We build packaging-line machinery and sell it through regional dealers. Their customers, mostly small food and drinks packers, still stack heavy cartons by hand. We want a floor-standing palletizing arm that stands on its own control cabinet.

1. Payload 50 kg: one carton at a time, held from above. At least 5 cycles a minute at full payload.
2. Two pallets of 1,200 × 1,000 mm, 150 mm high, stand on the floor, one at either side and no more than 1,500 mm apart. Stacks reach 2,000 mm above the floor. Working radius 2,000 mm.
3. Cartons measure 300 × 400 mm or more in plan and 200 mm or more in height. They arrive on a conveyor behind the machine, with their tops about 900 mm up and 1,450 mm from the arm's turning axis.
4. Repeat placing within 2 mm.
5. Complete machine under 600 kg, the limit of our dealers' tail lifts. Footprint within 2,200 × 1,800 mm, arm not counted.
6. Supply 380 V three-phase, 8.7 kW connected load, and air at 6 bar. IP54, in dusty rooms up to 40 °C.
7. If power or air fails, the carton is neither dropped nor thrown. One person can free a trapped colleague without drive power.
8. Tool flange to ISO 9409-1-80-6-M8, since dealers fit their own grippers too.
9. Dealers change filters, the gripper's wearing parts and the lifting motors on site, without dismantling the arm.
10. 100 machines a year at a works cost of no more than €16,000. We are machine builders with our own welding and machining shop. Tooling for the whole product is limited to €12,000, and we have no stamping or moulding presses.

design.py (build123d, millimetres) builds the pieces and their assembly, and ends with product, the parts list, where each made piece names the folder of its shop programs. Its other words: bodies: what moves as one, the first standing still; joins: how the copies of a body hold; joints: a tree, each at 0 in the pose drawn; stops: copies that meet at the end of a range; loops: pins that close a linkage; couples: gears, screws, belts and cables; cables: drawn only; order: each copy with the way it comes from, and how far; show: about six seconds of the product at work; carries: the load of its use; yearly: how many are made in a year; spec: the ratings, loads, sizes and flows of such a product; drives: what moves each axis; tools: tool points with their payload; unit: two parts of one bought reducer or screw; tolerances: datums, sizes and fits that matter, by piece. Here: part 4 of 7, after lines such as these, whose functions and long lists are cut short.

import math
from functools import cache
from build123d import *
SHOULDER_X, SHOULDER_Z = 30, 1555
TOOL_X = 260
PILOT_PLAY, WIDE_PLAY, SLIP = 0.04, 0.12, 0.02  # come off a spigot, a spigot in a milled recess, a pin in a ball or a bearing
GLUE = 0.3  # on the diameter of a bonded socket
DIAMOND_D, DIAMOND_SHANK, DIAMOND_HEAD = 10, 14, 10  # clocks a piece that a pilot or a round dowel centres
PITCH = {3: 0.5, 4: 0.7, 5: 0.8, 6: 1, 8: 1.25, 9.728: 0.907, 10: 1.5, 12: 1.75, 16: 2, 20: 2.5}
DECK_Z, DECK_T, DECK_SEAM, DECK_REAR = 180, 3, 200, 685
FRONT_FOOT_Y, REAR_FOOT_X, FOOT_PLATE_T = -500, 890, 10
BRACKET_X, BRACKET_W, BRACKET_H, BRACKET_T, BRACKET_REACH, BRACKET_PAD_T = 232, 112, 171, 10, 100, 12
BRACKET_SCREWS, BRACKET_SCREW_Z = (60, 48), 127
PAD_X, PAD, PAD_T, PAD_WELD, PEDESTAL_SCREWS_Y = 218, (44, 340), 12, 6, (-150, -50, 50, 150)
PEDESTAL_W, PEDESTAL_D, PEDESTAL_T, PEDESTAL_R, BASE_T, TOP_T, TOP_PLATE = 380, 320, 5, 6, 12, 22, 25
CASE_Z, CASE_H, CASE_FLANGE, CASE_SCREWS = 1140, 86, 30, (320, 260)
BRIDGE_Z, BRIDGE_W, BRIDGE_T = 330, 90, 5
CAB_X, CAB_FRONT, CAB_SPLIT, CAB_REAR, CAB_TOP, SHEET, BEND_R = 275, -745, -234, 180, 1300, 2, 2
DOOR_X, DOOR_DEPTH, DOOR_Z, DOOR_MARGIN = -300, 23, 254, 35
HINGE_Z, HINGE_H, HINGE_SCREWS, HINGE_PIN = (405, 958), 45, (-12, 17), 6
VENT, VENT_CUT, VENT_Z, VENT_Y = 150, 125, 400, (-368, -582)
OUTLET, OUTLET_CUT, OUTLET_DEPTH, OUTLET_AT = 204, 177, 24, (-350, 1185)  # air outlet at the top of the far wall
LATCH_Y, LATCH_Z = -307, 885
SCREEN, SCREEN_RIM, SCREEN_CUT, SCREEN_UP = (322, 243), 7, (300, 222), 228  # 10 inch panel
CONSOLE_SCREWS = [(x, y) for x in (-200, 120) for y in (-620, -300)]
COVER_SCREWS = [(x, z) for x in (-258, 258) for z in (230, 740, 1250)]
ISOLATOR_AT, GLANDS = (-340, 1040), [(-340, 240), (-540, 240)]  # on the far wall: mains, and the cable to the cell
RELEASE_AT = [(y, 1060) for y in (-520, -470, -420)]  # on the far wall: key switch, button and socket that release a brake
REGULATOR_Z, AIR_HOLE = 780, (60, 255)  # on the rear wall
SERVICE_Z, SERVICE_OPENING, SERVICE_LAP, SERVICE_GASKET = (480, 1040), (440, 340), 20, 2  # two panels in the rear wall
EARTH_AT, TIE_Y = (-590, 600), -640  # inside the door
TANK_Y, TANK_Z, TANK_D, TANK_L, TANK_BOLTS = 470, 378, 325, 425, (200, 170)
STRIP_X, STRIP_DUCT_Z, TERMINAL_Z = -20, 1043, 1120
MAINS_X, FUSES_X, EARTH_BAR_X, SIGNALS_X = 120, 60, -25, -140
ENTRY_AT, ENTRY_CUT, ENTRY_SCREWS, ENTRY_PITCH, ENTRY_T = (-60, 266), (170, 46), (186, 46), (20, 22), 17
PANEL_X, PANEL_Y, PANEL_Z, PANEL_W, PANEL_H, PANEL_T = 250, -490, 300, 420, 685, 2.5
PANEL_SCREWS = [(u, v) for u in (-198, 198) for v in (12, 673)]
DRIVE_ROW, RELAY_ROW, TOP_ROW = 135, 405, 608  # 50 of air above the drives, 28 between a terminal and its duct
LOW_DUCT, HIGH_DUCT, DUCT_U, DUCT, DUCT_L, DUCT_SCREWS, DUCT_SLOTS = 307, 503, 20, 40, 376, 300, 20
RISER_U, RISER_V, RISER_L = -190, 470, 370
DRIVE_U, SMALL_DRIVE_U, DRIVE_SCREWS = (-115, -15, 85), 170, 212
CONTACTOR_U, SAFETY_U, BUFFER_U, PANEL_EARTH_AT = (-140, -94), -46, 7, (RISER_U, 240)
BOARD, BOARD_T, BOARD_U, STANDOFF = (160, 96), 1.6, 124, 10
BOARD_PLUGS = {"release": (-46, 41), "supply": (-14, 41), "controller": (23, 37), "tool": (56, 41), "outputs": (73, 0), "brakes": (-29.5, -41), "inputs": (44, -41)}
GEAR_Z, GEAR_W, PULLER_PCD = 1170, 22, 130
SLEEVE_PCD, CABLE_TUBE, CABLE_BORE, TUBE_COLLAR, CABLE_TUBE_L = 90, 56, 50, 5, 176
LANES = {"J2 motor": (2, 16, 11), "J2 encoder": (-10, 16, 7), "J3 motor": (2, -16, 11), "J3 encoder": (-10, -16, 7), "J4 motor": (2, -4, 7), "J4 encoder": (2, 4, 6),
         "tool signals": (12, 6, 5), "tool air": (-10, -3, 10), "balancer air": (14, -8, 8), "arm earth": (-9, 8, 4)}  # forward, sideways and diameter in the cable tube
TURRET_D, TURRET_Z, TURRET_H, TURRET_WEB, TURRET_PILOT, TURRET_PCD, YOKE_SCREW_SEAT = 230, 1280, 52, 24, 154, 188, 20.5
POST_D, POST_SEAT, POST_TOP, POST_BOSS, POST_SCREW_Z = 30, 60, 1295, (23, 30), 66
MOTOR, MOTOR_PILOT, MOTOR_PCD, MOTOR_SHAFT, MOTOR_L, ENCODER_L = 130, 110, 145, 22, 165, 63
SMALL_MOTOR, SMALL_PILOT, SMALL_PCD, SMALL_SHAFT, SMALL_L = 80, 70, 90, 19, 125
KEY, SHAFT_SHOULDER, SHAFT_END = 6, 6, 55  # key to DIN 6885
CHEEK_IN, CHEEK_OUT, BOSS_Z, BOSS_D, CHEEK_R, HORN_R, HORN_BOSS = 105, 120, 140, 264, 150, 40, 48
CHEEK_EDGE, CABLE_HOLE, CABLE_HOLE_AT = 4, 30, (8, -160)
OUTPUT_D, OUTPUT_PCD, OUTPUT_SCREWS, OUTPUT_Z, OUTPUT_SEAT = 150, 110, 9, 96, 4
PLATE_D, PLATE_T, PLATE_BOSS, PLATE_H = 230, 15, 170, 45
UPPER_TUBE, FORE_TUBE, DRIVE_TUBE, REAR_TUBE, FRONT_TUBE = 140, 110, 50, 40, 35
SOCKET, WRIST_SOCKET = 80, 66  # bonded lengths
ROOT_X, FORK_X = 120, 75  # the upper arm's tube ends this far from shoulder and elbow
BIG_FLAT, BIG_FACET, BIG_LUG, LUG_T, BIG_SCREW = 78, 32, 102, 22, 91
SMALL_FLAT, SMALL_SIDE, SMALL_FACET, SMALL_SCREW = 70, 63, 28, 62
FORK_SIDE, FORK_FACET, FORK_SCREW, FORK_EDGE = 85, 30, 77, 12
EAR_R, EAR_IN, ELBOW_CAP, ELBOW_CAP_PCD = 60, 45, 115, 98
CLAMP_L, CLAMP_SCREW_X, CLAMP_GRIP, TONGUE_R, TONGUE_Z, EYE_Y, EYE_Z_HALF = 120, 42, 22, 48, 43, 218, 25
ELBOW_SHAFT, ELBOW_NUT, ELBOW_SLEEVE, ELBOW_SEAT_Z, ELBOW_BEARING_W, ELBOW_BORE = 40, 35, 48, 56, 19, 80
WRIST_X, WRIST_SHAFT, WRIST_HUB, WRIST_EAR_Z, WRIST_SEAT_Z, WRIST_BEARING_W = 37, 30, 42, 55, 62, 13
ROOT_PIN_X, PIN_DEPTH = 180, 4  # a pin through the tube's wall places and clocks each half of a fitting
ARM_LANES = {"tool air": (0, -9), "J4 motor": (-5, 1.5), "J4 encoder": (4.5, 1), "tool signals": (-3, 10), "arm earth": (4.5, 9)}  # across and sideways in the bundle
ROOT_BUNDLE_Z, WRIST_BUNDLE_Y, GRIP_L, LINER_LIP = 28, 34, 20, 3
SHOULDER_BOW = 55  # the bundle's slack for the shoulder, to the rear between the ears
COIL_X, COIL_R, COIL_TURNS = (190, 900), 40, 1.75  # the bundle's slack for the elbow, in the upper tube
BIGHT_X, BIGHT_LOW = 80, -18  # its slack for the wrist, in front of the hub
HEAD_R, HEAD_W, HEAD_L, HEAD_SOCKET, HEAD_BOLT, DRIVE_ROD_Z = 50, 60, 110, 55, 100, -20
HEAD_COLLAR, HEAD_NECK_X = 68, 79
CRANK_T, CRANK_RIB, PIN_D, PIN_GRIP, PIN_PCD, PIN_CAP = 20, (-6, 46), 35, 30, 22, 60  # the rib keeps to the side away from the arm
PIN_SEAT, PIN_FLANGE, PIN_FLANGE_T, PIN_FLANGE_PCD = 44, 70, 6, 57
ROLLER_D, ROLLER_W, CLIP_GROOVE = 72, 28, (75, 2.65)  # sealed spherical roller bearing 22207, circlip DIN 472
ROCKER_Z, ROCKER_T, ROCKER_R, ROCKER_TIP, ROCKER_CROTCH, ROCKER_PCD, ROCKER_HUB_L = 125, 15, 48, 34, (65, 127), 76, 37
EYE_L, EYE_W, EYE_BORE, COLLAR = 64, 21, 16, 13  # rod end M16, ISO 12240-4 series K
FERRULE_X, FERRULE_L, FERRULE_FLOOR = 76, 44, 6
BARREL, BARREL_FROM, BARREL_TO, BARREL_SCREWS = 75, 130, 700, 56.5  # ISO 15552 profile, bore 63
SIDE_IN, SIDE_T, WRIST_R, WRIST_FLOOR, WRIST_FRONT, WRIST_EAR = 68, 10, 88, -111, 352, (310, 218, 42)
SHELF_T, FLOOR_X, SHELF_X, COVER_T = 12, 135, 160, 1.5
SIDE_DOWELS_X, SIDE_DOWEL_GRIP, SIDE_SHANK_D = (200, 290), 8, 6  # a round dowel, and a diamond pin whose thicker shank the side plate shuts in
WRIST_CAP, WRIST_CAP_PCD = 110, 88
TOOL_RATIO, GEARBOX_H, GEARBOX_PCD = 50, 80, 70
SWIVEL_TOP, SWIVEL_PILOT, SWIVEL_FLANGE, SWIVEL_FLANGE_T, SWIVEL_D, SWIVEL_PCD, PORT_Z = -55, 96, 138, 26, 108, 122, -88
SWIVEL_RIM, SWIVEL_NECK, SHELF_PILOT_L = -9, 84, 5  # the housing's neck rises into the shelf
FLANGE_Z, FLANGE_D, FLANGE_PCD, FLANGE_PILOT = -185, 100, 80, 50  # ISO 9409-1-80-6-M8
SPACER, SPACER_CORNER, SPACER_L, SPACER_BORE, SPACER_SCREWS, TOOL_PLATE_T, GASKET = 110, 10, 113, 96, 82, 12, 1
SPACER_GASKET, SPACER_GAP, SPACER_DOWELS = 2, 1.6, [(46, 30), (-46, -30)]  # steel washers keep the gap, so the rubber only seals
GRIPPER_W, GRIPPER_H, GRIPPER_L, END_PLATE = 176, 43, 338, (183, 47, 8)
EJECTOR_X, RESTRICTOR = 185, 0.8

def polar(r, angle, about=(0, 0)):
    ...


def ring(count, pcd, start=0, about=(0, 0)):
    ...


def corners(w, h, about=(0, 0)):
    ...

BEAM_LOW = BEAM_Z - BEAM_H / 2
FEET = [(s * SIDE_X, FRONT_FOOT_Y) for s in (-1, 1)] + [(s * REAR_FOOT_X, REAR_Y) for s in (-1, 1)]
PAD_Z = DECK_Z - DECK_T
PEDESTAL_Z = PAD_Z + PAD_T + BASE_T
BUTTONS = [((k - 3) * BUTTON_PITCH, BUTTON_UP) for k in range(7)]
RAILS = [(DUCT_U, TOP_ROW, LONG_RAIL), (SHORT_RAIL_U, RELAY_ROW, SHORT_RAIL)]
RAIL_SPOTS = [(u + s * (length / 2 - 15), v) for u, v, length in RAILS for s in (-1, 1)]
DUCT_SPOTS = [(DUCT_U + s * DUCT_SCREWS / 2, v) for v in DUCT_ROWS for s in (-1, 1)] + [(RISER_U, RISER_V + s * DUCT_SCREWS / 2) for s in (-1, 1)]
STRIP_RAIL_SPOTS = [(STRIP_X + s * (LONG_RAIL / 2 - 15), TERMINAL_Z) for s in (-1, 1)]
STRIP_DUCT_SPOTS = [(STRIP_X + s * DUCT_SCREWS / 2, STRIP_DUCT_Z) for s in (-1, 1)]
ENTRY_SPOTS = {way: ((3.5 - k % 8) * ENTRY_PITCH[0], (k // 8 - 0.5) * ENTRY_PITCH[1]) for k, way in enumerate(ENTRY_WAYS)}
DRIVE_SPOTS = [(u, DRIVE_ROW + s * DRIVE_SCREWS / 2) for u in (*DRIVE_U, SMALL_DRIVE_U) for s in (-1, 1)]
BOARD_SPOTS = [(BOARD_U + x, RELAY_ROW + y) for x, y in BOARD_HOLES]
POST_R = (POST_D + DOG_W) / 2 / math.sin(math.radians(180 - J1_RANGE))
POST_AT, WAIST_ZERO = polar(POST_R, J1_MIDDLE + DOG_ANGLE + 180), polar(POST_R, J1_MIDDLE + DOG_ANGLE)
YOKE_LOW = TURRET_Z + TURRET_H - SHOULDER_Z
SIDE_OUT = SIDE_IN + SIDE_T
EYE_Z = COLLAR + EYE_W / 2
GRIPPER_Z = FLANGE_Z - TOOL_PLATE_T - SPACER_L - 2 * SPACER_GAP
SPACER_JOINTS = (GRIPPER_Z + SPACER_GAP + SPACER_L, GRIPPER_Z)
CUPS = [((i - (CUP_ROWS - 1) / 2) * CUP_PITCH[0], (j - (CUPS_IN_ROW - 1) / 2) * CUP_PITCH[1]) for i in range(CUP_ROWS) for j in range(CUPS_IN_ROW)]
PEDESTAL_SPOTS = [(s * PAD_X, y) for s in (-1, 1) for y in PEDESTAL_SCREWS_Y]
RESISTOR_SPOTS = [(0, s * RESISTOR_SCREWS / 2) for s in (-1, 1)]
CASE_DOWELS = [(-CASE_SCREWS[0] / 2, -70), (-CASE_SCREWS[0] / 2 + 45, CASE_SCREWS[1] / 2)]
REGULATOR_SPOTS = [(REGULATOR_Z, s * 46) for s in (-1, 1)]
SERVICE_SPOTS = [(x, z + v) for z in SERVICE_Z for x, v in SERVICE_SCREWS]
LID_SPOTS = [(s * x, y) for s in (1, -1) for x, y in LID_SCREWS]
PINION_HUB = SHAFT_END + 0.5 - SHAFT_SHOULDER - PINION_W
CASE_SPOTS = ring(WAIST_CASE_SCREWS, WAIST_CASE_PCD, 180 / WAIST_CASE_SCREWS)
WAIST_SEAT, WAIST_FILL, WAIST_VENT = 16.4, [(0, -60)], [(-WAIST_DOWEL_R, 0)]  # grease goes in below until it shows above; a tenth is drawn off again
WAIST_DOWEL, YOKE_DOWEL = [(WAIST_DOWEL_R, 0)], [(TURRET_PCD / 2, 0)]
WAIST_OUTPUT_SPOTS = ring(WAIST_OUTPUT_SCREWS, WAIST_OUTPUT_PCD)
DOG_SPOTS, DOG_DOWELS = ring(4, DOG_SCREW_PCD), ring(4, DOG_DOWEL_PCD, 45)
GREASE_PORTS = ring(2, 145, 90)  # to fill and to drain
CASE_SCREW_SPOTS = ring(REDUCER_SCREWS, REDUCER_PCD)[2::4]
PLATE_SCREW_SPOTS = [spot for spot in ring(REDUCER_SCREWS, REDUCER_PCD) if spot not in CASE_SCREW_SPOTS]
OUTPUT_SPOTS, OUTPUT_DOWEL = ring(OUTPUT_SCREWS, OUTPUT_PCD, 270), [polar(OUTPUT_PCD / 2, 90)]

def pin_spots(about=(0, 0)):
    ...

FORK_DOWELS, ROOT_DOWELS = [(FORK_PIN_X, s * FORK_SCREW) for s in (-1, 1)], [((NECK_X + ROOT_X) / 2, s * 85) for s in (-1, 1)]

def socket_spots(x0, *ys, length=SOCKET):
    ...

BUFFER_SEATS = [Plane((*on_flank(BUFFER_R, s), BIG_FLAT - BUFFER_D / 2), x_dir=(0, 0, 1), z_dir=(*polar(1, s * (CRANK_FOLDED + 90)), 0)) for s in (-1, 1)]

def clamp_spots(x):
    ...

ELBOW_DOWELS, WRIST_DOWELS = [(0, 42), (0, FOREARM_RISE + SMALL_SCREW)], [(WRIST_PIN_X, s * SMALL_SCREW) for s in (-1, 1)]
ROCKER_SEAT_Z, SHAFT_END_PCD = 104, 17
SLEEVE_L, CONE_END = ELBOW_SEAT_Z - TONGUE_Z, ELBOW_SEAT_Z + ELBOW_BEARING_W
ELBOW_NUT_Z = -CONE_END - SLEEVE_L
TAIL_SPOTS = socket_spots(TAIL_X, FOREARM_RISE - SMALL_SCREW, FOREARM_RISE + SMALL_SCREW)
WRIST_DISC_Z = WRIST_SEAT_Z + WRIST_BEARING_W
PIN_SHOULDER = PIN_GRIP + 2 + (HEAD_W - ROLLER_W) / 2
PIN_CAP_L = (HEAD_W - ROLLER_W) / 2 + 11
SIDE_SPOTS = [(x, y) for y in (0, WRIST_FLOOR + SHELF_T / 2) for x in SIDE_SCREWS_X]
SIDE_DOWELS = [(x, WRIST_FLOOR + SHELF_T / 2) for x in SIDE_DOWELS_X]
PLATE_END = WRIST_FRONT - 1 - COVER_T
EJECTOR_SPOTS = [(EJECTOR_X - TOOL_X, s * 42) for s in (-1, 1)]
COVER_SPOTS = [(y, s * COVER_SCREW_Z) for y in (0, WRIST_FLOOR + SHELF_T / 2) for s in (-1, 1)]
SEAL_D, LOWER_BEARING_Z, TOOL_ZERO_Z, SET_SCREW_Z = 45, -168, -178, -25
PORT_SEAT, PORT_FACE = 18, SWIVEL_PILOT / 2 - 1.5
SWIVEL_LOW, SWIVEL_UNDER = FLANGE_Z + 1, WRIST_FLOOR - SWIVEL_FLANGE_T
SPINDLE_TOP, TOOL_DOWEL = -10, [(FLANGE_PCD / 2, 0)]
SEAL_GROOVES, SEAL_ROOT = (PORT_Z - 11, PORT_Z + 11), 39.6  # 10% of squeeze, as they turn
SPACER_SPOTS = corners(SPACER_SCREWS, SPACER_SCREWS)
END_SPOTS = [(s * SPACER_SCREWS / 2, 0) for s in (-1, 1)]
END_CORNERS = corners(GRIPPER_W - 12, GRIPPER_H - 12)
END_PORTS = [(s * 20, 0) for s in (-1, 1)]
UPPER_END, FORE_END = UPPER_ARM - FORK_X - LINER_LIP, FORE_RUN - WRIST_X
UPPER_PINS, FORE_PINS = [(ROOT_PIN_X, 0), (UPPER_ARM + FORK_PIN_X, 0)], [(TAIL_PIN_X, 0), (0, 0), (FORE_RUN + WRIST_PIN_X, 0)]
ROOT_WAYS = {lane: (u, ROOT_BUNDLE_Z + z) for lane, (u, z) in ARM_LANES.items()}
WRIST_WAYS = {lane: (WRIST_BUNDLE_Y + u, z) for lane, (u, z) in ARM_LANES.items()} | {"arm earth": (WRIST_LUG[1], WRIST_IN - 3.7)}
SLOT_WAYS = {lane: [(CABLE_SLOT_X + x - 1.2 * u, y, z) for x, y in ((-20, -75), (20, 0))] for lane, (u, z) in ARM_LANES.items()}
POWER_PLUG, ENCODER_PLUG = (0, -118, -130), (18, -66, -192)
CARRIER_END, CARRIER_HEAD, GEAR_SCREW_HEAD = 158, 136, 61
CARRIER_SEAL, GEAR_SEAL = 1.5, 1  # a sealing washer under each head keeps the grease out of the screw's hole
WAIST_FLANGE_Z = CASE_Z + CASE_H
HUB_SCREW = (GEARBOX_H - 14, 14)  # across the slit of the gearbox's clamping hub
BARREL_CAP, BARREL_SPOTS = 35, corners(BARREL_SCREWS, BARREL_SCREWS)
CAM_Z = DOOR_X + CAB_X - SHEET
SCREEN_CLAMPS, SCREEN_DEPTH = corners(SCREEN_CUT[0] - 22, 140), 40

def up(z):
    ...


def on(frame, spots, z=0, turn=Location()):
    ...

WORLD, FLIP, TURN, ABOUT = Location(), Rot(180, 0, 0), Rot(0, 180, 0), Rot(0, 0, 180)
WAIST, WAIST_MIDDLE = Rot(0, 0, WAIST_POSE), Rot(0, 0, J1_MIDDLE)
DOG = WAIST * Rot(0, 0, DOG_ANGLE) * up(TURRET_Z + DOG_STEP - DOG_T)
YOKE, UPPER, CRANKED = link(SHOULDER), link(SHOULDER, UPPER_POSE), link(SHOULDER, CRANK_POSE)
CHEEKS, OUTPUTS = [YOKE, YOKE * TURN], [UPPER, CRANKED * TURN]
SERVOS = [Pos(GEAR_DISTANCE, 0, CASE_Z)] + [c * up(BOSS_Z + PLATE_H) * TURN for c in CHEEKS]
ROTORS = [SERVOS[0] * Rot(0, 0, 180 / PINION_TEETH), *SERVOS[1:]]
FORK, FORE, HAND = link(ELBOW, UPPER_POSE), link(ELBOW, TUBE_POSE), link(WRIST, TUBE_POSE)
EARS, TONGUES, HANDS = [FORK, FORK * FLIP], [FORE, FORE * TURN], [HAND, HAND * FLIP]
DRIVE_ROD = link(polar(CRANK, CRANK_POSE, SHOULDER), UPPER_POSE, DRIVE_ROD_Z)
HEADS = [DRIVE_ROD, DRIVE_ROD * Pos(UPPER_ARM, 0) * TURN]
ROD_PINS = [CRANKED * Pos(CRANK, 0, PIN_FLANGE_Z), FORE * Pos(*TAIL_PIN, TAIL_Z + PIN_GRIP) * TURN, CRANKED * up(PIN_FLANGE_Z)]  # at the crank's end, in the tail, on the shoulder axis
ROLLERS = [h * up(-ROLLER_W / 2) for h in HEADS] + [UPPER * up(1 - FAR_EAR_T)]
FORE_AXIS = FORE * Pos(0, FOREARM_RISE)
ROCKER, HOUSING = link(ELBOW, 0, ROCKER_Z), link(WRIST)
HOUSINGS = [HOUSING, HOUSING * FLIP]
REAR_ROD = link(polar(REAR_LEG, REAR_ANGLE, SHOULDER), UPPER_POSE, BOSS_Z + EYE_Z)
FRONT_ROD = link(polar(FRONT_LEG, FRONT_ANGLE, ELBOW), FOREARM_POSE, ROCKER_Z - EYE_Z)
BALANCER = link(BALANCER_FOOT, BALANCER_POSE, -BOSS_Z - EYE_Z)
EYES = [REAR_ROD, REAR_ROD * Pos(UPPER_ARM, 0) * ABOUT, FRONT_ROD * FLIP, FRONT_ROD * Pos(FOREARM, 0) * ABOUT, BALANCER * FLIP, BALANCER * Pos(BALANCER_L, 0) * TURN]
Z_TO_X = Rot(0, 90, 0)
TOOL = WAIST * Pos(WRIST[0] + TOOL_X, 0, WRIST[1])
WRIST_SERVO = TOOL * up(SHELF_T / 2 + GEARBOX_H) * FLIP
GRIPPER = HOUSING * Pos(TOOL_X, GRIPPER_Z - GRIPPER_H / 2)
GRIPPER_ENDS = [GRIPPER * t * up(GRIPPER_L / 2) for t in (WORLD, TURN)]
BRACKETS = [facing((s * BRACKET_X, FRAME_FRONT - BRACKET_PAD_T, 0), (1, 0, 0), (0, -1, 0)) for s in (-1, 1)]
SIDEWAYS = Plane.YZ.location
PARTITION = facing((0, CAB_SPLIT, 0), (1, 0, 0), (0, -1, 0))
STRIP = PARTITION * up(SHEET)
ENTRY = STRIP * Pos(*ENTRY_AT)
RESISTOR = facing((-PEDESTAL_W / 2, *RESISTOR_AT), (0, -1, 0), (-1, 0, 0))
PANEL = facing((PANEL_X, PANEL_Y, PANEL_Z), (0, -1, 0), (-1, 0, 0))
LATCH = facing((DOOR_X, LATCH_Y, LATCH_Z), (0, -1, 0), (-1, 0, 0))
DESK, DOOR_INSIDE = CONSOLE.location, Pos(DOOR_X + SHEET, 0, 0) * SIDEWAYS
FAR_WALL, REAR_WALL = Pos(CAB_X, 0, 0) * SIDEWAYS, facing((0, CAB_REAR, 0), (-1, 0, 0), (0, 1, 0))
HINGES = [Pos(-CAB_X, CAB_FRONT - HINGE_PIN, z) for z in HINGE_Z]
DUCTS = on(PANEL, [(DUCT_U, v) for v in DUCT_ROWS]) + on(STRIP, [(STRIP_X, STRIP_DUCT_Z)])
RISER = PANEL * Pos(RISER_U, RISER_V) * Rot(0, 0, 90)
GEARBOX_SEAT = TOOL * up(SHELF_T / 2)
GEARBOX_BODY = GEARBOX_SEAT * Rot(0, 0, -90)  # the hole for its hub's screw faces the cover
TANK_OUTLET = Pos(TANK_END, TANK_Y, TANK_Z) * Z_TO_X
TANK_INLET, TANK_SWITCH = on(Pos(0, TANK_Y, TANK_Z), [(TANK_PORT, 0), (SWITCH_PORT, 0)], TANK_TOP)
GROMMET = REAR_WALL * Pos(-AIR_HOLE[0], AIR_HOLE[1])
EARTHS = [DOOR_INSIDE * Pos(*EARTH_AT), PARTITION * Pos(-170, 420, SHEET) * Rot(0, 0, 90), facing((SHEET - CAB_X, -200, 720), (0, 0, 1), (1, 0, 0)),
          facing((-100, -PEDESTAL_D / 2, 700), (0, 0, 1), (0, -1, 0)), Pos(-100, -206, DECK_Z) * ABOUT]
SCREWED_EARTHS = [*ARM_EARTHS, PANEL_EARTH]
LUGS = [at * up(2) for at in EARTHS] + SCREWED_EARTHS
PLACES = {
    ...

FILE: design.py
    "Bracket sole": [b * Rot(-90, 0, 0) for b in BRACKETS],
    "Bracket gusset": [b * Pos(BRACKET_T / 2, BRACKET_T, BRACKET_T) * Rot(0, -90, 0) for b in BRACKETS],
    "Bracket screw": [at for b in BRACKETS for at in on(b, corners(*BRACKET_SCREWS, (0, BRACKET_SCREW_Z)), BRACKET_T)],
    "Foot": on(WORLD, FEET),
    "Foot nut": on(WORLD, FEET, BEAM_LOW - FOOT_PLATE_T, FLIP),
    "Foot shell": on(WORLD, FEET),
    "Pedestal pad": [Pos(s * PAD_X, 0, PAD_Z) for s in (-1, 1)],
    "Pedestal base": [up(PAD_Z + PAD_T)],
    "Pedestal half": [up(PEDESTAL_Z), up(PEDESTAL_Z) * ABOUT],
    "Cable bridge": [up(BRIDGE_Z)],
    "Pedestal top": [up(CASE_Z - TOP_T)],
    "Pedestal washer": on(WORLD, PEDESTAL_SPOTS, PEDESTAL_Z),
    "Pedestal screw": on(WORLD, PEDESTAL_SPOTS, PEDESTAL_Z + 2),
    "Console front": [WORLD],
    "Console wall": [FAR_WALL * up(-SHEET)],
    "Door frame": [Pos(-CAB_X, 0, 0) * SIDEWAYS],
    "Partition": [PARTITION],
    "Console floor": [up(DECK_Z)],
    "Panel boss": on(PANEL, PANEL_SCREWS, -PANEL_T, FLIP),
    "Deck nut": on(WORLD, CONSOLE_SCREWS + corners(*TANK_BOLTS, (0, TANK_Y)), DECK_Z - DECK_T, FLIP),
    "Cabinet nut": on(PARTITION, COVER_SCREWS, -SHEET, FLIP) + on(REAR_WALL, [(x, z) for z, x in REGULATOR_SPOTS] + SERVICE_SPOTS, -SHEET, FLIP)
     + on(PARTITION, corners(*ENTRY_SCREWS, ENTRY_AT), 0, FLIP) + on(WORLD, LID_SPOTS, CAB_TOP - SHEET, FLIP),
    "Console screw": on(WORLD, CONSOLE_SCREWS, DECK_Z + SHEET),
    "Column cover": [WORLD],
    "Column lid": [up(CAB_TOP - SHEET)],
    "Lid half": [up(CAB_TOP), up(CAB_TOP + SHEET) * TURN],
    "Lid washer": on(WORLD, LID_SPOTS, CAB_TOP + SHEET),
    "Lid screw": on(WORLD, LID_SPOTS, CAB_TOP + SHEET + 1.2),
    "Service gasket": on(REAR_WALL, [(0, z) for z in SERVICE_Z]),
    "Service panel": on(REAR_WALL, [(0, z) for z in SERVICE_Z], SERVICE_GASKET),
    "Service screw": on(REAR_WALL, SERVICE_SPOTS, SERVICE_GASKET + SHEET),
    "Cable entry": [ENTRY],
    "Entry screw": on(ENTRY, corners(*ENTRY_SCREWS), ENTRY_T),
    "Turret wiper": [up(CAB_TOP - 8)],
    "Cover screw": on(PARTITION, COVER_SCREWS, SHEET),
    "Door": [Pos(DOOR_X, 0, 0) * SIDEWAYS],
    "Door seal": [DOOR_INSIDE],
    "Fixed leaf": HINGES,
    "Door leaf": HINGES,
    "Hinge screw": [h * Pos(x, 1, s * 12) * Rot(90, 0, 0) for x in HINGE_SCREWS for h in HINGES for s in (-1, 1)],
    "Hinge nut": [h * Pos(x, HINGE_PIN + SHEET, s * 12) * Rot(-90, 0, 0) for x in HINGE_SCREWS for h in HINGES for s in (-1, 1)],
    "Earth stud": EARTHS,
    "Earth washer": LUGS,
    "Earth lug": [at * up(0.7) for at in LUGS],
    "Earth nut": [at * up(3.7) for at in EARTHS],
    "Earth screw": [at * up(1.7) for at in SCREWED_EARTHS],
    "Tie mount": on(DOOR_INSIDE, [(TIE_Y, EARTH_AT[1])]),
    "Latch housing": [LATCH],
    "Latch handle": [LATCH],
    "Latch cam": [LATCH],
    "Cam screw": [LATCH * up(CAM_Z - 4) * FLIP],
    "Filter fan": [LATCH * Pos(LATCH_Y - y, VENT_Z - LATCH_Z) for y in VENT_Y],
    "Outlet filter": on(FAR_WALL, [OUTLET_AT]),
    "Screen": [DESK * Pos(0, SCREEN_UP)],
    "Screen glass": [DESK * Pos(0, SCREEN_UP)],
    "Screen clamp": [DESK * Pos(x, SCREEN_UP + y, -SCREEN_DEPTH) * (ABOUT if x < 0 else WORLD) for x, y in SCREEN_CLAMPS],
    "Screen screw": on(DESK * Pos(0, SCREEN_UP), SCREEN_CLAMPS, -SCREEN_DEPTH - 3, FLIP),
    "Push button": on(DESK, BUTTONS[:5]) + on(FAR_WALL, RELEASE_AT[1:2]),
    "Stop button": on(DESK, BUTTONS[5:]),
    "Release switch": on(FAR_WALL, RELEASE_AT[:1]),
    "Release socket": on(FAR_WALL, RELEASE_AT[2:]),
    "Panel nut": on(DESK, BUTTONS, -SHEET, FLIP) + on(LATCH, [(0, 0), (0, -100)], -SHEET, FLIP) + on(FAR_WALL, RELEASE_AT, -SHEET, FLIP),
    "Isolator knob": on(FAR_WALL, [ISOLATOR_AT]),
    "Isolator switch": on(FAR_WALL, [ISOLATOR_AT]),
    "Gland": on(FAR_WALL, GLANDS),
    "Gland nut": on(FAR_WALL, GLANDS, -SHEET, FLIP),
    "Grommet": [GROMMET],
    "Regulator": [REAR_WALL * Pos(0, REGULATOR_Z)],
    "Regulator screw": on(REAR_WALL, [(x, z) for z, x in REGULATOR_SPOTS], 2),
    "Tank": [Pos(0, TANK_Y, TANK_Z)],
    "Tank fitting": [TANK_OUTLET],
    "Check valve": [TANK_INLET],
    "Pressure switch": [TANK_SWITCH],
    "Tank bolt": on(WORLD, corners(*TANK_BOLTS, (0, TANK_Y)), DECK_Z + 4),
    "Backplate": [PANEL],
    "Rail nut": on(PANEL, RAIL_SPOTS + DUCT_SPOTS, -PANEL_T, FLIP) + on(PARTITION, STRIP_RAIL_SPOTS + STRIP_DUCT_SPOTS, 0, FLIP),
    "Drive nut": on(PANEL, DRIVE_SPOTS, -PANEL_T, FLIP),
    "Backplate nut": on(PANEL, [PANEL_EARTH_AT], -PANEL_T, FLIP),
    "Backplate screw": on(PANEL, PANEL_SCREWS),
    "Long rail": [STRIP * Pos(STRIP_X, TERMINAL_Z), PANEL * Pos(*RAILS[0][:2])],
    "Short rail": on(PANEL, [RAILS[1][:2]]),
    "Duct": DUCTS,
    "Riser duct": [RISER],
    "Duct lid": DUCTS,
    "Riser lid": [RISER],
    "Rail screw": on(PANEL, RAIL_SPOTS, 1) + on(PANEL, DUCT_SPOTS, 1.5) + on(STRIP, STRIP_RAIL_SPOTS, 1) + on(STRIP, STRIP_DUCT_SPOTS, 1.5),

    "Breaker": [PANEL * Pos(-120, TOP_ROW)],
    "Mains filter": [PANEL * Pos(-50, TOP_ROW)],
    "Power supply": [PANEL * Pos(20, TOP_ROW)],
    "Controller": [PANEL * Pos(120, TOP_ROW)],
    "Safety relay": [PANEL * Pos(SAFETY_U, RELAY_ROW)],
    "Buffer module": [PANEL * Pos(BUFFER_U, RELAY_ROW)],
    "Mains terminals": [STRIP * Pos(MAINS_X, TERMINAL_Z)],
    "Fuse terminals": [STRIP * Pos(FUSES_X, TERMINAL_Z)],
    "Earth bar": [STRIP * Pos(EARTH_BAR_X, TERMINAL_Z)],
    "Signal terminals": [STRIP * Pos(SIGNALS_X, TERMINAL_Z)],
    "Contactor": on(PANEL, [(u, RELAY_ROW) for u in CONTACTOR_U]),
    "Servo drive": on(PANEL, [(u, DRIVE_ROW) for u in DRIVE_U]),
    "Wrist drive": [PANEL * Pos(SMALL_DRIVE_U, DRIVE_ROW)],
    "Drive screw": on(PANEL, DRIVE_SPOTS, 4),
    "Braking resistor": [RESISTOR],
    "Resistor screw": on(RESISTOR, RESISTOR_SPOTS, 2),
    "Standoff": on(PANEL, BOARD_SPOTS, -PANEL_T),
    "Interface board": [PANEL * Pos(BOARD_U, RELAY_ROW, STANDOFF - PANEL_T)],
    "Board screw": on(PANEL, BOARD_SPOTS, STANDOFF - PANEL_T + BOARD_T),
    "Gear case": [up(CASE_Z)],
    "Gear case screw": on(WORLD, corners(*CASE_SCREWS), CASE_Z + CASE_FLANGE),
    "Stop post": on(WORLD, [POST_AT], WAIST_FLANGE_Z),
    "Post screw": [Pos(-POST_R - (POST_D - SLIP) / 2 - 8, 0, CASE_Z + POST_SCREW_Z) * Rot(0, -90, 0)],
    "Stop dog": [DOG],
    "Dog dowel": on(DOG, DOG_DOWELS),
    "Dog screw": on(DOG, DOG_SPOTS, 0, FLIP),
    "Dowel": on(WORLD, CASE_DOWELS, CASE_Z - 14) + on(WAIST, YOKE_DOWEL, TURRET_Z + TURRET_H - 12) + on(UPPER, ROOT_DOWELS[:1], -12),
    "Diamond pin": [o * Pos(*OUTPUT_DOWEL[0], OUTPUT_Z - DIAMOND_SHANK) for o in OUTPUTS]
     + on(WAIST, WAIST_DOWEL, TURRET_Z + OUTPUT_SEAT + DIAMOND_SHANK, FLIP * Rot(0, 0, 90)) + on(UPPER, ROOT_DOWELS[1:], DIAMOND_SHANK, FLIP),
    "Gear bearing inner": [up(CASE_Z + 15)],
    "Gear bearing outer": [up(CASE_Z + 15)],
    "Waist seal": [up(CASE_Z)],
    "Waist O-ring": [up(WAIST_FLANGE_Z - WAIST_SEAT + 1.2)],
    "Motor O-ring": [SERVOS[0] * up(6)],
    "Motor seal": [servo * up(-2) for servo in SERVOS],
    "Output O-ring": [up(TURRET_Z + OUTPUT_SEAT - 0.95)],
    "Waist reducer case": [up(WAIST_FLANGE_Z)],
    "Waist reducer output": [WAIST * up(TURRET_Z + OUTPUT_SEAT)],
    "Waist reducer sleeve": [up(GEAR_Z + GEAR_W)],
    "Waist reducer screw": on(WORLD, CASE_SPOTS, WAIST_FLANGE_Z + 30),
    "Centre gear": [up(GEAR_Z)],
    "Centre gear screw": on(WORLD, ring(6, SLEEVE_PCD), GEAR_Z + 7, FLIP),
    "Pinion": [ROTORS[0] * up(SHAFT_SHOULDER + PINION_HUB)],
    "Pinion washer": [ROTORS[0] * up(SHAFT_END + 0.5)],
    "Pinion screw": [ROTORS[0] * up(SHAFT_END + 3.5)],
    "Waist servo": SERVOS[:1],
    "Waist rotor": ROTORS[:1],
    "Arm servo": SERVOS[1:],
    "Arm rotor": ROTORS[1:],
    "Servo screw": [at for servo in SERVOS for at in on(servo, ring(4, MOTOR_PCD, 45), -14, FLIP)],
    "Turret": [WAIST * up(TURRET_Z)],
    "Cable tube": [WAIST * up(TURRET_Z + TURRET_WEB)],
    "Cable grip": [WAIST_MIDDLE * up(BRIDGE_Z + BRIDGE_T), WAIST * up(TURRET_Z + TURRET_WEB + TUBE_COLLAR)],
    "Turret washer": on(WAIST, WAIST_OUTPUT_SPOTS, TURRET_Z + TURRET_WEB),
    "Turret screw": on(WAIST, WAIST_OUTPUT_SPOTS, TURRET_Z + TURRET_WEB + 2.5),
    "Yoke screw": on(WAIST, ring(8, TURRET_PCD, 22.5), TURRET_Z + YOKE_SCREW_SEAT, FLIP),
    "Yoke": [YOKE],
    "Yoke grommet": [YOKE * Pos(*CABLE_HOLE_AT, z) for z in (CHEEK_IN, -CHEEK_OUT)],
    "Reducer case": CHEEKS,
    "Reducer output": OUTPUTS,
    "Input gear": ROTORS[1:],
    "Input gear seal": [rotor * up(GEAR_SCREW_HEAD - GEAR_SEAL) for rotor in ROTORS[1:]],
    "Input gear screw": [rotor * up(GEAR_SCREW_HEAD) for rotor in ROTORS[1:]],
    "Carrier seal": [at for o in OUTPUTS for at in on(o, OUTPUT_SPOTS, CARRIER_HEAD - CARRIER_SEAL)],
    "Carrier screw": [at for o in OUTPUTS for at in on(o, OUTPUT_SPOTS, CARRIER_HEAD)],
    "Reducer O-ring": [c * up(BOSS_Z + 3.5) for c in CHEEKS],
    "Motor plate": [c * up(BOSS_Z) for c in CHEEKS],
    "Input seal": [c * up(BOSS_Z + PLATE_H - 14) for c in CHEEKS],
    "Grease plug": [at for c in CHEEKS for at in on(c, GREASE_PORTS, BOSS_Z + PLATE_H)] + on(WAIST, WAIST_VENT, TURRET_Z + TURRET_WEB) + on(WORLD, WAIST_FILL, CASE_Z, FLIP),
    "Case screw": [at for c in CHEEKS for at in on(c, CASE_SCREW_SPOTS, BOSS_Z)],
    "Reducer screw": [at for c in CHEEKS for at in on(c, PLATE_SCREW_SPOTS, BOSS_Z + 6)],
    "Crank": [CRANKED],
    "Arm root": [UPPER],
    "Root cap": [UPPER * FLIP],
    "Arm buffer": [UPPER * FLIP * flank.location for flank in BUFFER_SEATS],
    "Upper tube": [UPPER],
    "Tube pin": [at for frame, spots, d in ((UPPER, UPPER_PINS, UPPER_TUBE), (FORE_AXIS, FORE_PINS, FORE_TUBE)) for turn in (WORLD, FLIP)
                 for at in on(frame * turn, spots, (d + GLUE) / 2 - PIN_DEPTH)],
    "Root grip": [UPPER],
    "Tube liner": [UPPER],
    "Slot grip": [FORE_AXIS],
    "Wrist grip": [FORE_AXIS],
    "Fork half": EARS,
    "Socket screw": on(UPPER * FLIP, socket_spots(ROOT_X, -BIG_SCREW, BIG_SCREW), LUG_T),
    "Fork screw": [at for ear in EARS for at in on(ear, socket_spots(-FORK_X - SOCKET, -FORK_SCREW), CLAMP_GRIP)],
    "Fork dowel": on(FORK, FORK_DOWELS, -8),
    "Elbow bearing inner": [ear * up(ELBOW_SEAT_Z) for ear in EARS],
    "Elbow bearing outer": [ear * up(ELBOW_SEAT_Z) for ear in EARS],
    "Elbow shim": [ear * up(BIG_FLAT) for ear in EARS],
    "Elbow cap": [ear * up(BIG_FLAT) for ear in EARS],
    "Elbow seal": [ear * up(BIG_FLAT + 1) for ear in EARS],
    "Inner seal": [ear * up(EAR_IN) for ear in EARS],
    "Elbow cap screw": [at for ear in EARS for at in on(ear, ring(16, ELBOW_CAP_PCD), BIG_FLAT + 3.5)],
    "Elbow half": TONGUES,
    "Elbow dowel": on(FORE, ELBOW_DOWELS, -8),
    "Elbow sleeve": [t * up(TONGUE_Z) for t in TONGUES] + [TONGUES[1] * up(CONE_END)],
    "Elbow shaft": [FORE],
    "Elbow nut": [TONGUES[1] * up(-ELBOW_NUT_Z)],
    "Forearm tube": [FORE_AXIS],
    "Tail": [FORE],
    "Tail cap": [FORE * FLIP],
    "Wrist half": HANDS,
    "Wrist dowel": on(HAND, WRIST_DOWELS, -8),
    "Wrist shaft": [HAND],
    "Clamp screw": [at for t in TONGUES for at in on(t, clamp_spots(CLAMP_SCREW_X), CLAMP_GRIP)] + on(FORE, TAIL_SPOTS, -CLAMP_GRIP, FLIP)
     + [at for h in HANDS for at in on(h, socket_spots(-WRIST_X - WRIST_SOCKET, SMALL_SCREW, length=WRIST_SOCKET), CLAMP_GRIP)],
    "Lug screw": [FORE * Pos(0, EYE_Y, -EYE_Z_HALF) * FLIP],
    "Lug nut": [FORE * Pos(0, EYE_Y, EYE_Z_HALF)],
    "Rod head": HEADS,
    "Drive tube": [DRIVE_ROD],
    "Cross bolt": [h * Pos(HEAD_BOLT, HEAD_COLLAR / 2) * Rot(-90, 0, 0) for h in HEADS],
    "Cross nut": [h * Pos(HEAD_BOLT, -HEAD_COLLAR / 2) * Rot(90, 0, 0) for h in HEADS],
    "Rod bearing inner": ROLLERS,
    "Rod bearing outer": ROLLERS,
    "Circlip": [at * up(-2.5) for at in ROLLERS[:2]],
    "Rod pin": ROD_PINS,
    "Pin screw": [at for pin in ROD_PINS for at in on(pin, pin_spots(), -PIN_FLANGE_T, FLIP)],
    "Pin cap": [pin * up(PIN_SHOULDER + ROLLER_W) for pin in ROD_PINS[:2]],
    "Pin cap screw": [at for pin in ROD_PINS[:2] for at in on(pin, ring(4, PIN_PCD), PIN_SHOULDER + ROLLER_W + PIN_CAP_L - 5.5)],
    "Rocker": [ROCKER],
    "Rocker hub": [ROCKER],
    "Rocker screw": on(ROCKER, ring(8, ROCKER_PCD), ROCKER_T - 4.5),
    "Rocker bearing inner": [FORE * up(ROCKER_SEAT_Z)],
    "Rocker bearing outer": [FORE * up(ROCKER_SEAT_Z)],
    "Rocker cap": [FORE * up(ROCKER_SEAT_Z + 23.8)],
    "Rocker cap screw": on(FORE, ring(4, SHAFT_END_PCD), ROCKER_SEAT_Z + 23.8 + 11.5),
    "Link pin": [eye * up(-EYE_Z) for eye in EYES[:5]],
    "Pin nut": [eye * up(-EYE_Z - t) * FLIP for eye, t in zip(EYES[1:4], (ROCKER_T, ROCKER_T, SIDE_T))],
    "Rod end": EYES,
    "Rod end ball": EYES,
    "Lock nut": [eye * Pos(EYE_L, 0) * Z_TO_X for eye in EYES],
    "Eye washer": [eye * up(EYE_W / 2) for eye in EYES],
    "Eye screw": [eye * up(EYE_W / 2 + 2) for eye in EYES],
    "Rear ferrule": [eye * Pos(FERRULE_X, 0) * Z_TO_X for eye in EYES[:2]],
    "Front ferrule": [eye * Pos(FERRULE_X, 0) * Z_TO_X for eye in EYES[2:4]],
    "Rear tube": [REAR_ROD],
    "Front tube": [FRONT_ROD],
    "Balancer barrel": [BALANCER],
    "Balancer screw": [BALANCER * Pos(x, y, z) * Rot(0, a, 0) for x, a in ((BARREL_FROM + 10, -90), (BARREL_TO - 10, 90)) for y, z in BARREL_SPOTS],
    "Balancer foot": [BALANCER],
    "Balancer head": [BALANCER],
    "Balancer rod": [BALANCER],
    "Wrist side": [HOUSING * up(SIDE_IN), HOUSING * up(-SIDE_OUT)],
    "Wrist floor": [TOOL * up(WRIST_FLOOR)],
    "Wrist shelf": [TOOL * up(-SHELF_T / 2)],
    "Wrist cover": [HOUSING],
    "Side screw": on(HOUSING, SIDE_SPOTS, SIDE_OUT) + on(HOUSING, SIDE_SPOTS, -SIDE_OUT, FLIP),
    "Side dowel": [HOUSING * Pos(*SIDE_DOWELS[0], s * (SIDE_IN - SIDE_DOWEL_GRIP)) * turn for s, turn in ((1, Location()), (-1, FLIP))],
    "Side diamond pin": [HOUSING * Pos(*SIDE_DOWELS[1], s * (SIDE_IN - SIDE_DOWEL_GRIP)) * turn * Rot(0, 0, 90) for s, turn in ((1, Location()), (-1, FLIP))],
    "Wrist cover screw": [HOUSING * Pos(PLATE_END + COVER_T, y, z) * Z_TO_X for y, z in COVER_SPOTS],
    "Wrist bearing inner": [h * up(WRIST_SEAT_Z) for h in HANDS],
    "Wrist bearing outer": [h * up(WRIST_SEAT_Z) for h in HANDS],
    "Wrist housing": [h * up(SIDE_OUT) for h in HOUSINGS],
    "Wrist housing screw": [at for h in HOUSINGS for at in on(h, ring(8, WRIST_CAP_PCD), SIDE_OUT + 3.5)],
    "Wrist disc": [h * up(WRIST_DISC_Z) for h in HANDS],
    "Wrist disc screw": [at for h in HANDS for at in on(h, ring(4, SHAFT_END_PCD), WRIST_DISC_Z + 7.5)],
    "Swivel housing": [TOOL],
    "Swivel screw": on(TOOL, ring(4, SWIVEL_PCD, 45), SWIVEL_UNDER + 7, FLIP),
    "Hose fitting": [TOOL * Pos(-PORT_FACE, 0, PORT_Z) * Rot(0, -90, 0)],
    "Spindle": [TOOL],
    "Upper bearing inner": [TOOL * up(SWIVEL_TOP - 15)],
    "Upper bearing outer": [TOOL * up(SWIVEL_TOP - 15)],
    "Lower bearing inner": [TOOL * up(LOWER_BEARING_Z)],
    "Lower bearing outer": [TOOL * up(LOWER_BEARING_Z)],
    "Spindle nut": [TOOL * up(SWIVEL_TOP)],
    "Swivel O-ring": [TOOL * up(z) for z in SEAL_GROOVES],
    "Gearbox case": [GEARBOX_BODY],
    "Gearbox output": [GEARBOX_SEAT],
    "Gearbox input": [GEARBOX_BODY],
    "Hub screw": [GEARBOX_BODY * Pos(HUB_SCREW[1], 4, HUB_SCREW[0]) * Rot(-90, 0, 0)],
    "Spindle screw": [TOOL * Pos(-18, 0, SET_SCREW_Z) * Rot(0, -90, 0)],
    "Gearbox screw": on(TOOL, ring(4, GEARBOX_PCD, 45), SWIVEL_RIM, FLIP),
    "Wrist servo": [WRIST_SERVO],
    "Wrist rotor": [WRIST_SERVO],
    "Wrist servo screw": on(WRIST_SERVO, ring(4, SMALL_PCD, 45), -8, FLIP),
    "Ejector": [TOOL * Pos(EJECTOR_X - TOOL_X, 0, SHELF_T / 2)],
    "Ejector screw": on(TOOL, EJECTOR_SPOTS, SHELF_T / 2 + 4),
    "Tool plate": [TOOL * up(FLANGE_Z)],
    "Tool dowel": on(TOOL, TOOL_DOWEL, FLANGE_Z - 7),
    "Tool O-ring": [TOOL * up(FLANGE_Z + 4.8)],
    "Flange seal": on(TOOL, ring(6, FLANGE_PCD, 30), FLANGE_Z - TOOL_PLATE_T, FLIP),
    "Flange screw": on(TOOL, ring(6, FLANGE_PCD, 30), FLANGE_Z - TOOL_PLATE_T - 1, FLIP),
    "Spacer": [TOOL * up(GRIPPER_Z + SPACER_GAP)],
    "Spacer gasket": [TOOL * up(z + (SPACER_GAP - SPACER_GASKET) / 2) for z in SPACER_JOINTS],
    "Spacer washer": [at for z in SPACER_JOINTS for at in on(TOOL, SPACER_SPOTS, z)],
    "Spacer dowel": on(TOOL, SPACER_DOWELS, SPACER_JOINTS[0] - 7.5) + on(TOOL, SPACER_DOWELS, GRIPPER_Z - 6.5),
    "Spacer screw": on(TOOL, SPACER_SPOTS, FLANGE_Z - 6.5),
    "Gripper body": [GRIPPER],
    "Gripper screw": on(TOOL, SPACER_SPOTS, GRIPPER_Z - GRIPPER_H, FLIP),
    "End gasket": GRIPPER_ENDS,
    "End plate": [end * up(GASKET) for end in GRIPPER_ENDS],
    "End screw": [at for end in GRIPPER_ENDS for at in on(end, END_SPOTS, GASKET + END_PLATE[2])],
    "Corner screw": [at for end in GRIPPER_ENDS for at in on(end, END_CORNERS, GASKET + END_PLATE[2] - 4.5)],
    "Port plug": [at for end in GRIPPER_ENDS for at in on(end, END_PORTS, GASKET + END_PLATE[2])],
    "Cup stem": on(TOOL, CUPS, GRIPPER_Z - GRIPPER_H),
    "Cup": on(TOOL, CUPS, GRIPPER_Z - GRIPPER_H),
}


# ======== Words for the product's list

STEEL, SHEET_STEEL, ALU, HARD_ALU, PROFILE = "mild steel S235", "steel DC01", "aluminium 6061-T6", "aluminium 7075-T6", "aluminium 6063-T6"
CAST_ALU = "aluminium A356"
SHAFT_STEEL, GEAR_STEEL, TOUGH_STEEL, STAINLESS = "alloy steel 42CrMo4", "alloy steel 42CrMo4", "structural steel S355", "stainless steel 303"
GREY, WHITE, BLACK, BRIGHT = "#8d929c paint", "#f0f0f0 paint", "black anodised", "aluminium"
BLACK_STEEL, MOTOR_BLACK, CARBON = "blackened steel", "#1d1d1f paint", "#232325 plastic"
SERVO_3KW = "servo motor frame 130, 400 V 3 kW 9.55 Nm 3000 rpm, 24 V brake 16 Nm, absolute encoder, flange for a shaft seal"
SERVO_2KW = "servo motor frame 130, 400 V 2 kW 6.37 Nm 3000 rpm, 24 V brake 8 Nm, absolute encoder, flange for a shaft seal"
SERVO_750W = "servo motor frame 80, 400 V 750 W 2.39 Nm 3000 rpm, 24 V brake 3.2 Nm, absolute encoder"
DRIVE_SAFETY = "with safe torque off, safe stop 1, safe two-pole brake output 24 V 2 A, dynamic braking, and safe position and speed over FSoE"
WAIST_REDUCER = "hollow cycloidal reducer RV-120C class, 36.75:1, 1176 Nm, tilting moment 3920 Nm"
ARM_REDUCER = "cycloidal reducer RV-125N class, 145.6:1, 1225 Nm, tilting moment 3430 Nm"
GEARBOX = "planetary gearbox size 80, 50:1, 110 Nm"
ROLLER = "sealed spherical roller bearing 22207-2RS 35 x 72 x 28"
CYLINDER = "pneumatic cylinder, ISO 15552 profile, bore 63, stroke 470, 10 bar, with an M16 stud at each end"
ROD_END, FOOT_UNIT = "rod end M16 female, bore 16", "levelling foot M20 x 220, pad 85"
HINGE_UNIT, LATCH_UNIT, SCREEN_UNIT = "cabinet hinge 45 x 53, 180 degrees", "quarter-turn handle latch with lock", "touchscreen 10.4 inch, 24 V 12 W"
X, Y, Z, MINUS_X, MINUS_Y, MINUS_Z = (1, 0, 0), (0, 1, 0), (0, 0, 1), (-1, 0, 0), (0, -1, 0), (0, 0, -1)


def made(folder, material, finish, **more):
    return {"folder": folder, "material": material, "finish": finish, **more}


def bought(name, finish, grams, tapped=None, **more):
    return {"bought": name, "finish": finish, "grams": grams, **({"threads": tapped} if tapped else {}), **more}


def threads(spots, m, z0, z1, male=False, pitch=None):
    return [{"male": male, "d": m, "pitch": pitch or PITCH[m], "from": [x, y, z0], "to": [x, y, z1]} for x, y in spots]


PANEL_THREAD = threads([(0, 0)], 22, -14, 0, male=True, pitch=1)


def copies(*names):
    """All copies of "Pin", the one "Pin-2", or the run "Pin-2..4"."""
    found = []
    for name in names:
        piece, _, numbers = (name, "", f"1..{len(PLACES[name])}") if name in PLACES else name.rpartition("-")
        first, _, last = numbers.partition("..")
        found += [f"{piece}-{k}" for k in range(int(first), int(last or first) + 1)]
    return found


def place_of(copy):
    piece, _, number = copy.rpartition("-")
    return PLACES[piece][int(number) - 1]


def point(frame, x=0, y=0, z=0):
    return [round(v, 4) for v in (frame * Pos(x, y, z)).position]


def heading(frame, way=Z):
    return [round(v, 6) + 0.0 for v in (frame * Pos(*way)).position - frame.position]


def put(names, way=Z, travel=60):
    """Steps for copies that come in along a direction of their own coordinates."""
    steps = {}
    for copy in copies(names):
        steps.setdefault(tuple(round(v, 4) for v in heading(place_of(copy), way)), []).append(copy)
    return [{"put": found, "from": heading(place_of(found[0]), way), "travel": travel} for found in steps.values()]


def unit(names, way=Z, travel=60):
    """The parts of one bought unit go in together."""
    found = copies(*names)
    return [{"put": found, "from": heading(place_of(found[0]), way), "travel": travel}]


def through_door(names, lift):
    """Steps for copies that come in by the open door, cross the console and drop into place along their z."""
    steps = []
    for copy in copies(names):
        x, y, z = point(place_of(copy), 0, 0, lift)
        steps.append({"put": [copy], "path": [heading(place_of(copy), (0, 0, lift)), [-x, -430 - y, 700 - z], [-600, 0, 0]]})
    return steps


def bearing(name, number, way=Z, travel=60):
    return unit([f"{name} inner-{number}", f"{name} outer-{number}"], way, travel)


def group(name, steps, frame=None, way=Z, travel=0):
    """Built aside, then brought in along a direction of the frame."""
    return [{"group": name, "steps": steps}, {"put": ["@" + name], **({"from": heading(frame, way), "travel": travel} if travel else {})}]


def clinched(sheet, nuts, way, travel):
    """A sheet gets its self-clinching nuts before it is welded in."""
    return group(sheet.lower(), [*put(sheet), *put(nuts, Z, 10)], WORLD, way, travel)


def earthed(number):
    return [step for part in ("stud", "washer", "lug", "nut") for step in put(f"Earth {part}-{number}", Z, 20)]


def screw_earthed(number):
    return [*put(f"Earth washer-{len(EARTHS) + number}", Z, 20), *put(f"Earth lug-{len(EARTHS) + number}", Z, 20), *put(f"Earth screw-{number}", Z, 20)]


def joins(kind, first, second):
    """Joins copies pair by pair, or each of many to one."""
    a, b = copies(first), copies(second)
    return [[p, q, kind] for p, q in zip(a, b * len(a) if len(b) == 1 else b)]


def hinge(name, parent, child, frame, span=None, way=Z, **more):
    return {"name": name, "type": "hinge", "on": parent, "moves": child, "at": point(frame), "axis": heading(frame, way), **({"range": span} if span else {}), **more}


def loop(first, second, frame):
    return {"between": [first, second], "at": point(frame), "axis": heading(frame)}


def run(body, frame, points, r):
    """A cable's way on one body: straights through the points, with bends of radius r."""
    p = [Vector(*q) for q in points]
    way = [(p[0], (p[1] - p[0]).normalized())]
    for a, b, c in zip(p, p[1:], p[2:]):
        u, v = (b - a).normalized(), (c - b).normalized()
        reach = r * math.tan(math.radians(u.get_angle(v)) / 2)
        way += [(b - u * reach, u), (b + v * reach, v)]
    way.append((p[-1], (p[-1] - p[-2]).normalized()))
    return [[body, point(frame, *at), heading(frame, tuple(d))] for k, (at, d) in enumerate(way) if k == 0 or (at - way[k - 1][0]).length > 1]


def cable(d, finish, *ways):
    return {"d": d, "finish": finish, "through": [p for way in ways for p in way]}


def wire(d, finish, *points):
    """A wire on the backplate."""
    return cable(d, finish, run("frame", PANEL, points, 3.2 * d))


def via_duct(d, finish, start, end, row, z):
    """From one terminal through a duct's slots to another."""
    return wire(d, finish, (*start, z), (start[0], row, z), (end[0], row, z), (*end, z))


def via_riser(d, finish, start, end, rows, z):
    return wire(d, finish, (*start, z), (start[0], rows[0], z), (RISER_U, rows[0], z), (RISER_U, rows[1], z), (end[0], rows[1], z), (*end, z))


def on_strip(x, z=TERMINAL_Z, out=60):
    return point(STRIP, x, z, out)

def up_the_riser(d, finish, points, x):
    """On from a place in the riser, along the partition's duct and through its nearest slot to a terminal."""
    u, _, z = points[-1]
    level, slot = STRIP_DUCT_Z + u - RISER_U, DUCT_SLOTS * round(x / DUCT_SLOTS)
    along = [(PANEL_X - z, level), (slot, level), (slot, STRIP_DUCT_Z + DUCT / 2 + 6), (x, TERMINAL_Z - 31), (x, TERMINAL_Z - 25)]
    return cable(d, finish, run("frame", WORLD, [*[point(PANEL, *p) for p in (*points, (u, PANEL_H, z))], *[on_strip(*p, z) for p in along]], 3.2 * d))


def to_terminals(d, finish, start, row, x, z, aside=0):
    """From a device on the backplate through its duct."""
    return up_the_riser(d, finish, [(*start, z), (start[0], row + aside, z), (RISER_U + aside, row + aside, z)], x)


def drive_chain(d, finish, v):
    """Jumpers from each drive's front to the next."""
    return [wire(d, finish, *[(u, DRIVE_ROW + v, z) for u, z in ((a + 24, 178), (a + 24, 205), (b - 14, 205), (b - 14, 178))]) for a, b in zip(DRIVE_U, (*DRIVE_U[1:], SMALL_DRIVE_U))]


def to_column(way, *start):
    """From the console through the cable's own way in the entry."""
    (x, _, z), (_, y, height) = point(ENTRY, *ENTRY_SPOTS[way]), start[-1]
    return [*start, (x, y, height), (x, y, z), (x, (CAB_SPLIT - PEDESTAL_D / 2) / 2, z)]


def to_waist(lane, *start):
    """On under the bridge, and up through the cable's lane in the grip."""
    forward, sideways, d = LANES[lane]
    points, (x, y, _) = to_column(lane, *start), point(WAIST_MIDDLE, forward, -sideways)
    return run("frame", WORLD, [*points, (x, y, points[-1][2]), (x, y, BRIDGE_Z + 30)], 3.2 * d)


def in_turret(lane, *heights):
    """Points of the yoke in a lane, from under the upper grip on."""
    return [(LANES[lane][0] - SHOULDER_X, YOKE_LOW + height, LANES[lane][1]) for height in (-55, *heights)]


def drive_plug(u, encoder):
    return point(PANEL, u + (13 if encoder else -10), DRIVE_ROW + (15 if encoder else -45), 190)


def shoulder_cable(lane, u):
    encoder, (_, sideways, d) = "encoder" in lane, LANES[lane]
    side, (x, y, z) = math.copysign(1, sideways), ENCODER_PLUG if encoder else POWER_PLUG
    hole, level, reach = CABLE_HOLE_AT[0] + (-7 if encoder else 5), CABLE_HOLE_AT[1], BOSS_Z + PLATE_H - z
    return cable(d, SIGNAL if encoder else POWER, to_waist(lane, drive_plug(u, encoder)), run("yoke", YOKE, [
        *in_turret(lane, 5), (hole, level - 30, sideways), (hole, level, side * 50),
        (hole, level, side * 160), (-side * x, level, side * reach), (-side * x, y, side * reach)], 3.2 * d))


def over_shoulder(lane):
    """Out of the turret, and up between the upper arm's two ears."""
    x, _, z = in_turret(lane)[0]
    return run("yoke", YOKE, [*in_turret(lane, 10), (x, -110, z + ROOT_BUNDLE_Z), (x, -80, z + ROOT_BUNDLE_Z)], 3.2 * LANES[lane][2])


def shoulder_bow(lane):
    """Out of the turret in a bow between the upper arm's two ears, which flattens as the arm stands upright."""
    x, _, z = in_turret(lane)[0]
    return [*run("yoke", YOKE, in_turret(lane, -15), 0), ["yoke", point(YOKE, x - SHOULDER_BOW - ARM_LANES[lane][0], -80, z + ROOT_BUNDLE_Z / 2), heading(YOKE, Y)]]


def slack_coil(lane):
    """The bundle lies in the upper tube in a loose coil, which the elbow draws out as it opens."""
    count, pitch = round(8 * COIL_TURNS), (COIL_X[1] - COIL_X[0]) / COIL_TURNS
    way = []
    for k in range(1, count + 1):
        angle = 90 - 45 * k
        along = Vector(pitch, *polar(2 * math.pi * COIL_R, angle - 90)).normalized()
        way.append(["upper arm", point(UPPER, COIL_X[0] + pitch * k / 8, *polar(COIL_R, angle, ARM_LANES[lane])), heading(UPPER, tuple(along))])
    return way


def through_arm(lane, *start):
    """From the grip in the root over the liner to the grip in the forearm's slot, and on to the grip at the wrist."""
    (u, z), r = ARM_LANES[lane], 3.2 * LANES[lane][2]
    return [*run("upper arm", UPPER, [*start, *[(ROOT_X + x, *ROOT_WAYS[lane]) for x in (-20, 40)]], r), *slack_coil(lane),
            ["upper arm", point(UPPER, UPPER_END - GRIP_L, u - 44, z), heading(UPPER, (*polar(1, -10), 0))],
            *run("forearm", FORE_AXIS, [*SLOT_WAYS[lane], *[(FORE_END + x, *WRIST_WAYS[lane]) for x in (-100, 10)]], r)]


def wrist_bight(lane, end):
    """Over the wrist's hub, down into a bight between the side plates, and up to the plug in two equal arcs."""
    low, plug = Vector(BIGHT_X, BIGHT_LOW + ARM_LANES[lane][0], end[2]), Vector(*end)
    chord = (plug - low).normalized()
    steepest = tuple(chord * 2 * chord.X - Vector(*X))
    return [["forearm", point(HAND, 0, *WRIST_WAYS[lane]), heading(HAND, X)],
            *[["wrist", point(HOUSING, *at), heading(HOUSING, way)] for at, way in ((low, X), ((low + plug) / 2, steepest), (plug, X))]]


def arm_cable(lane, finish, start, end):
    return cable(LANES[lane][2], finish, start, shoulder_bow(lane), through_arm(lane), wrist_bight(lane, end))


def on_board(plug, shift=0, lift=0):
    """A place on one of the interface board's connectors."""
    return BOARD_U + BOARD_PLUGS[plug][0] + shift, RELAY_ROW + BOARD_PLUGS[plug][1], STANDOFF - PANEL_T + BOARD_T + lift
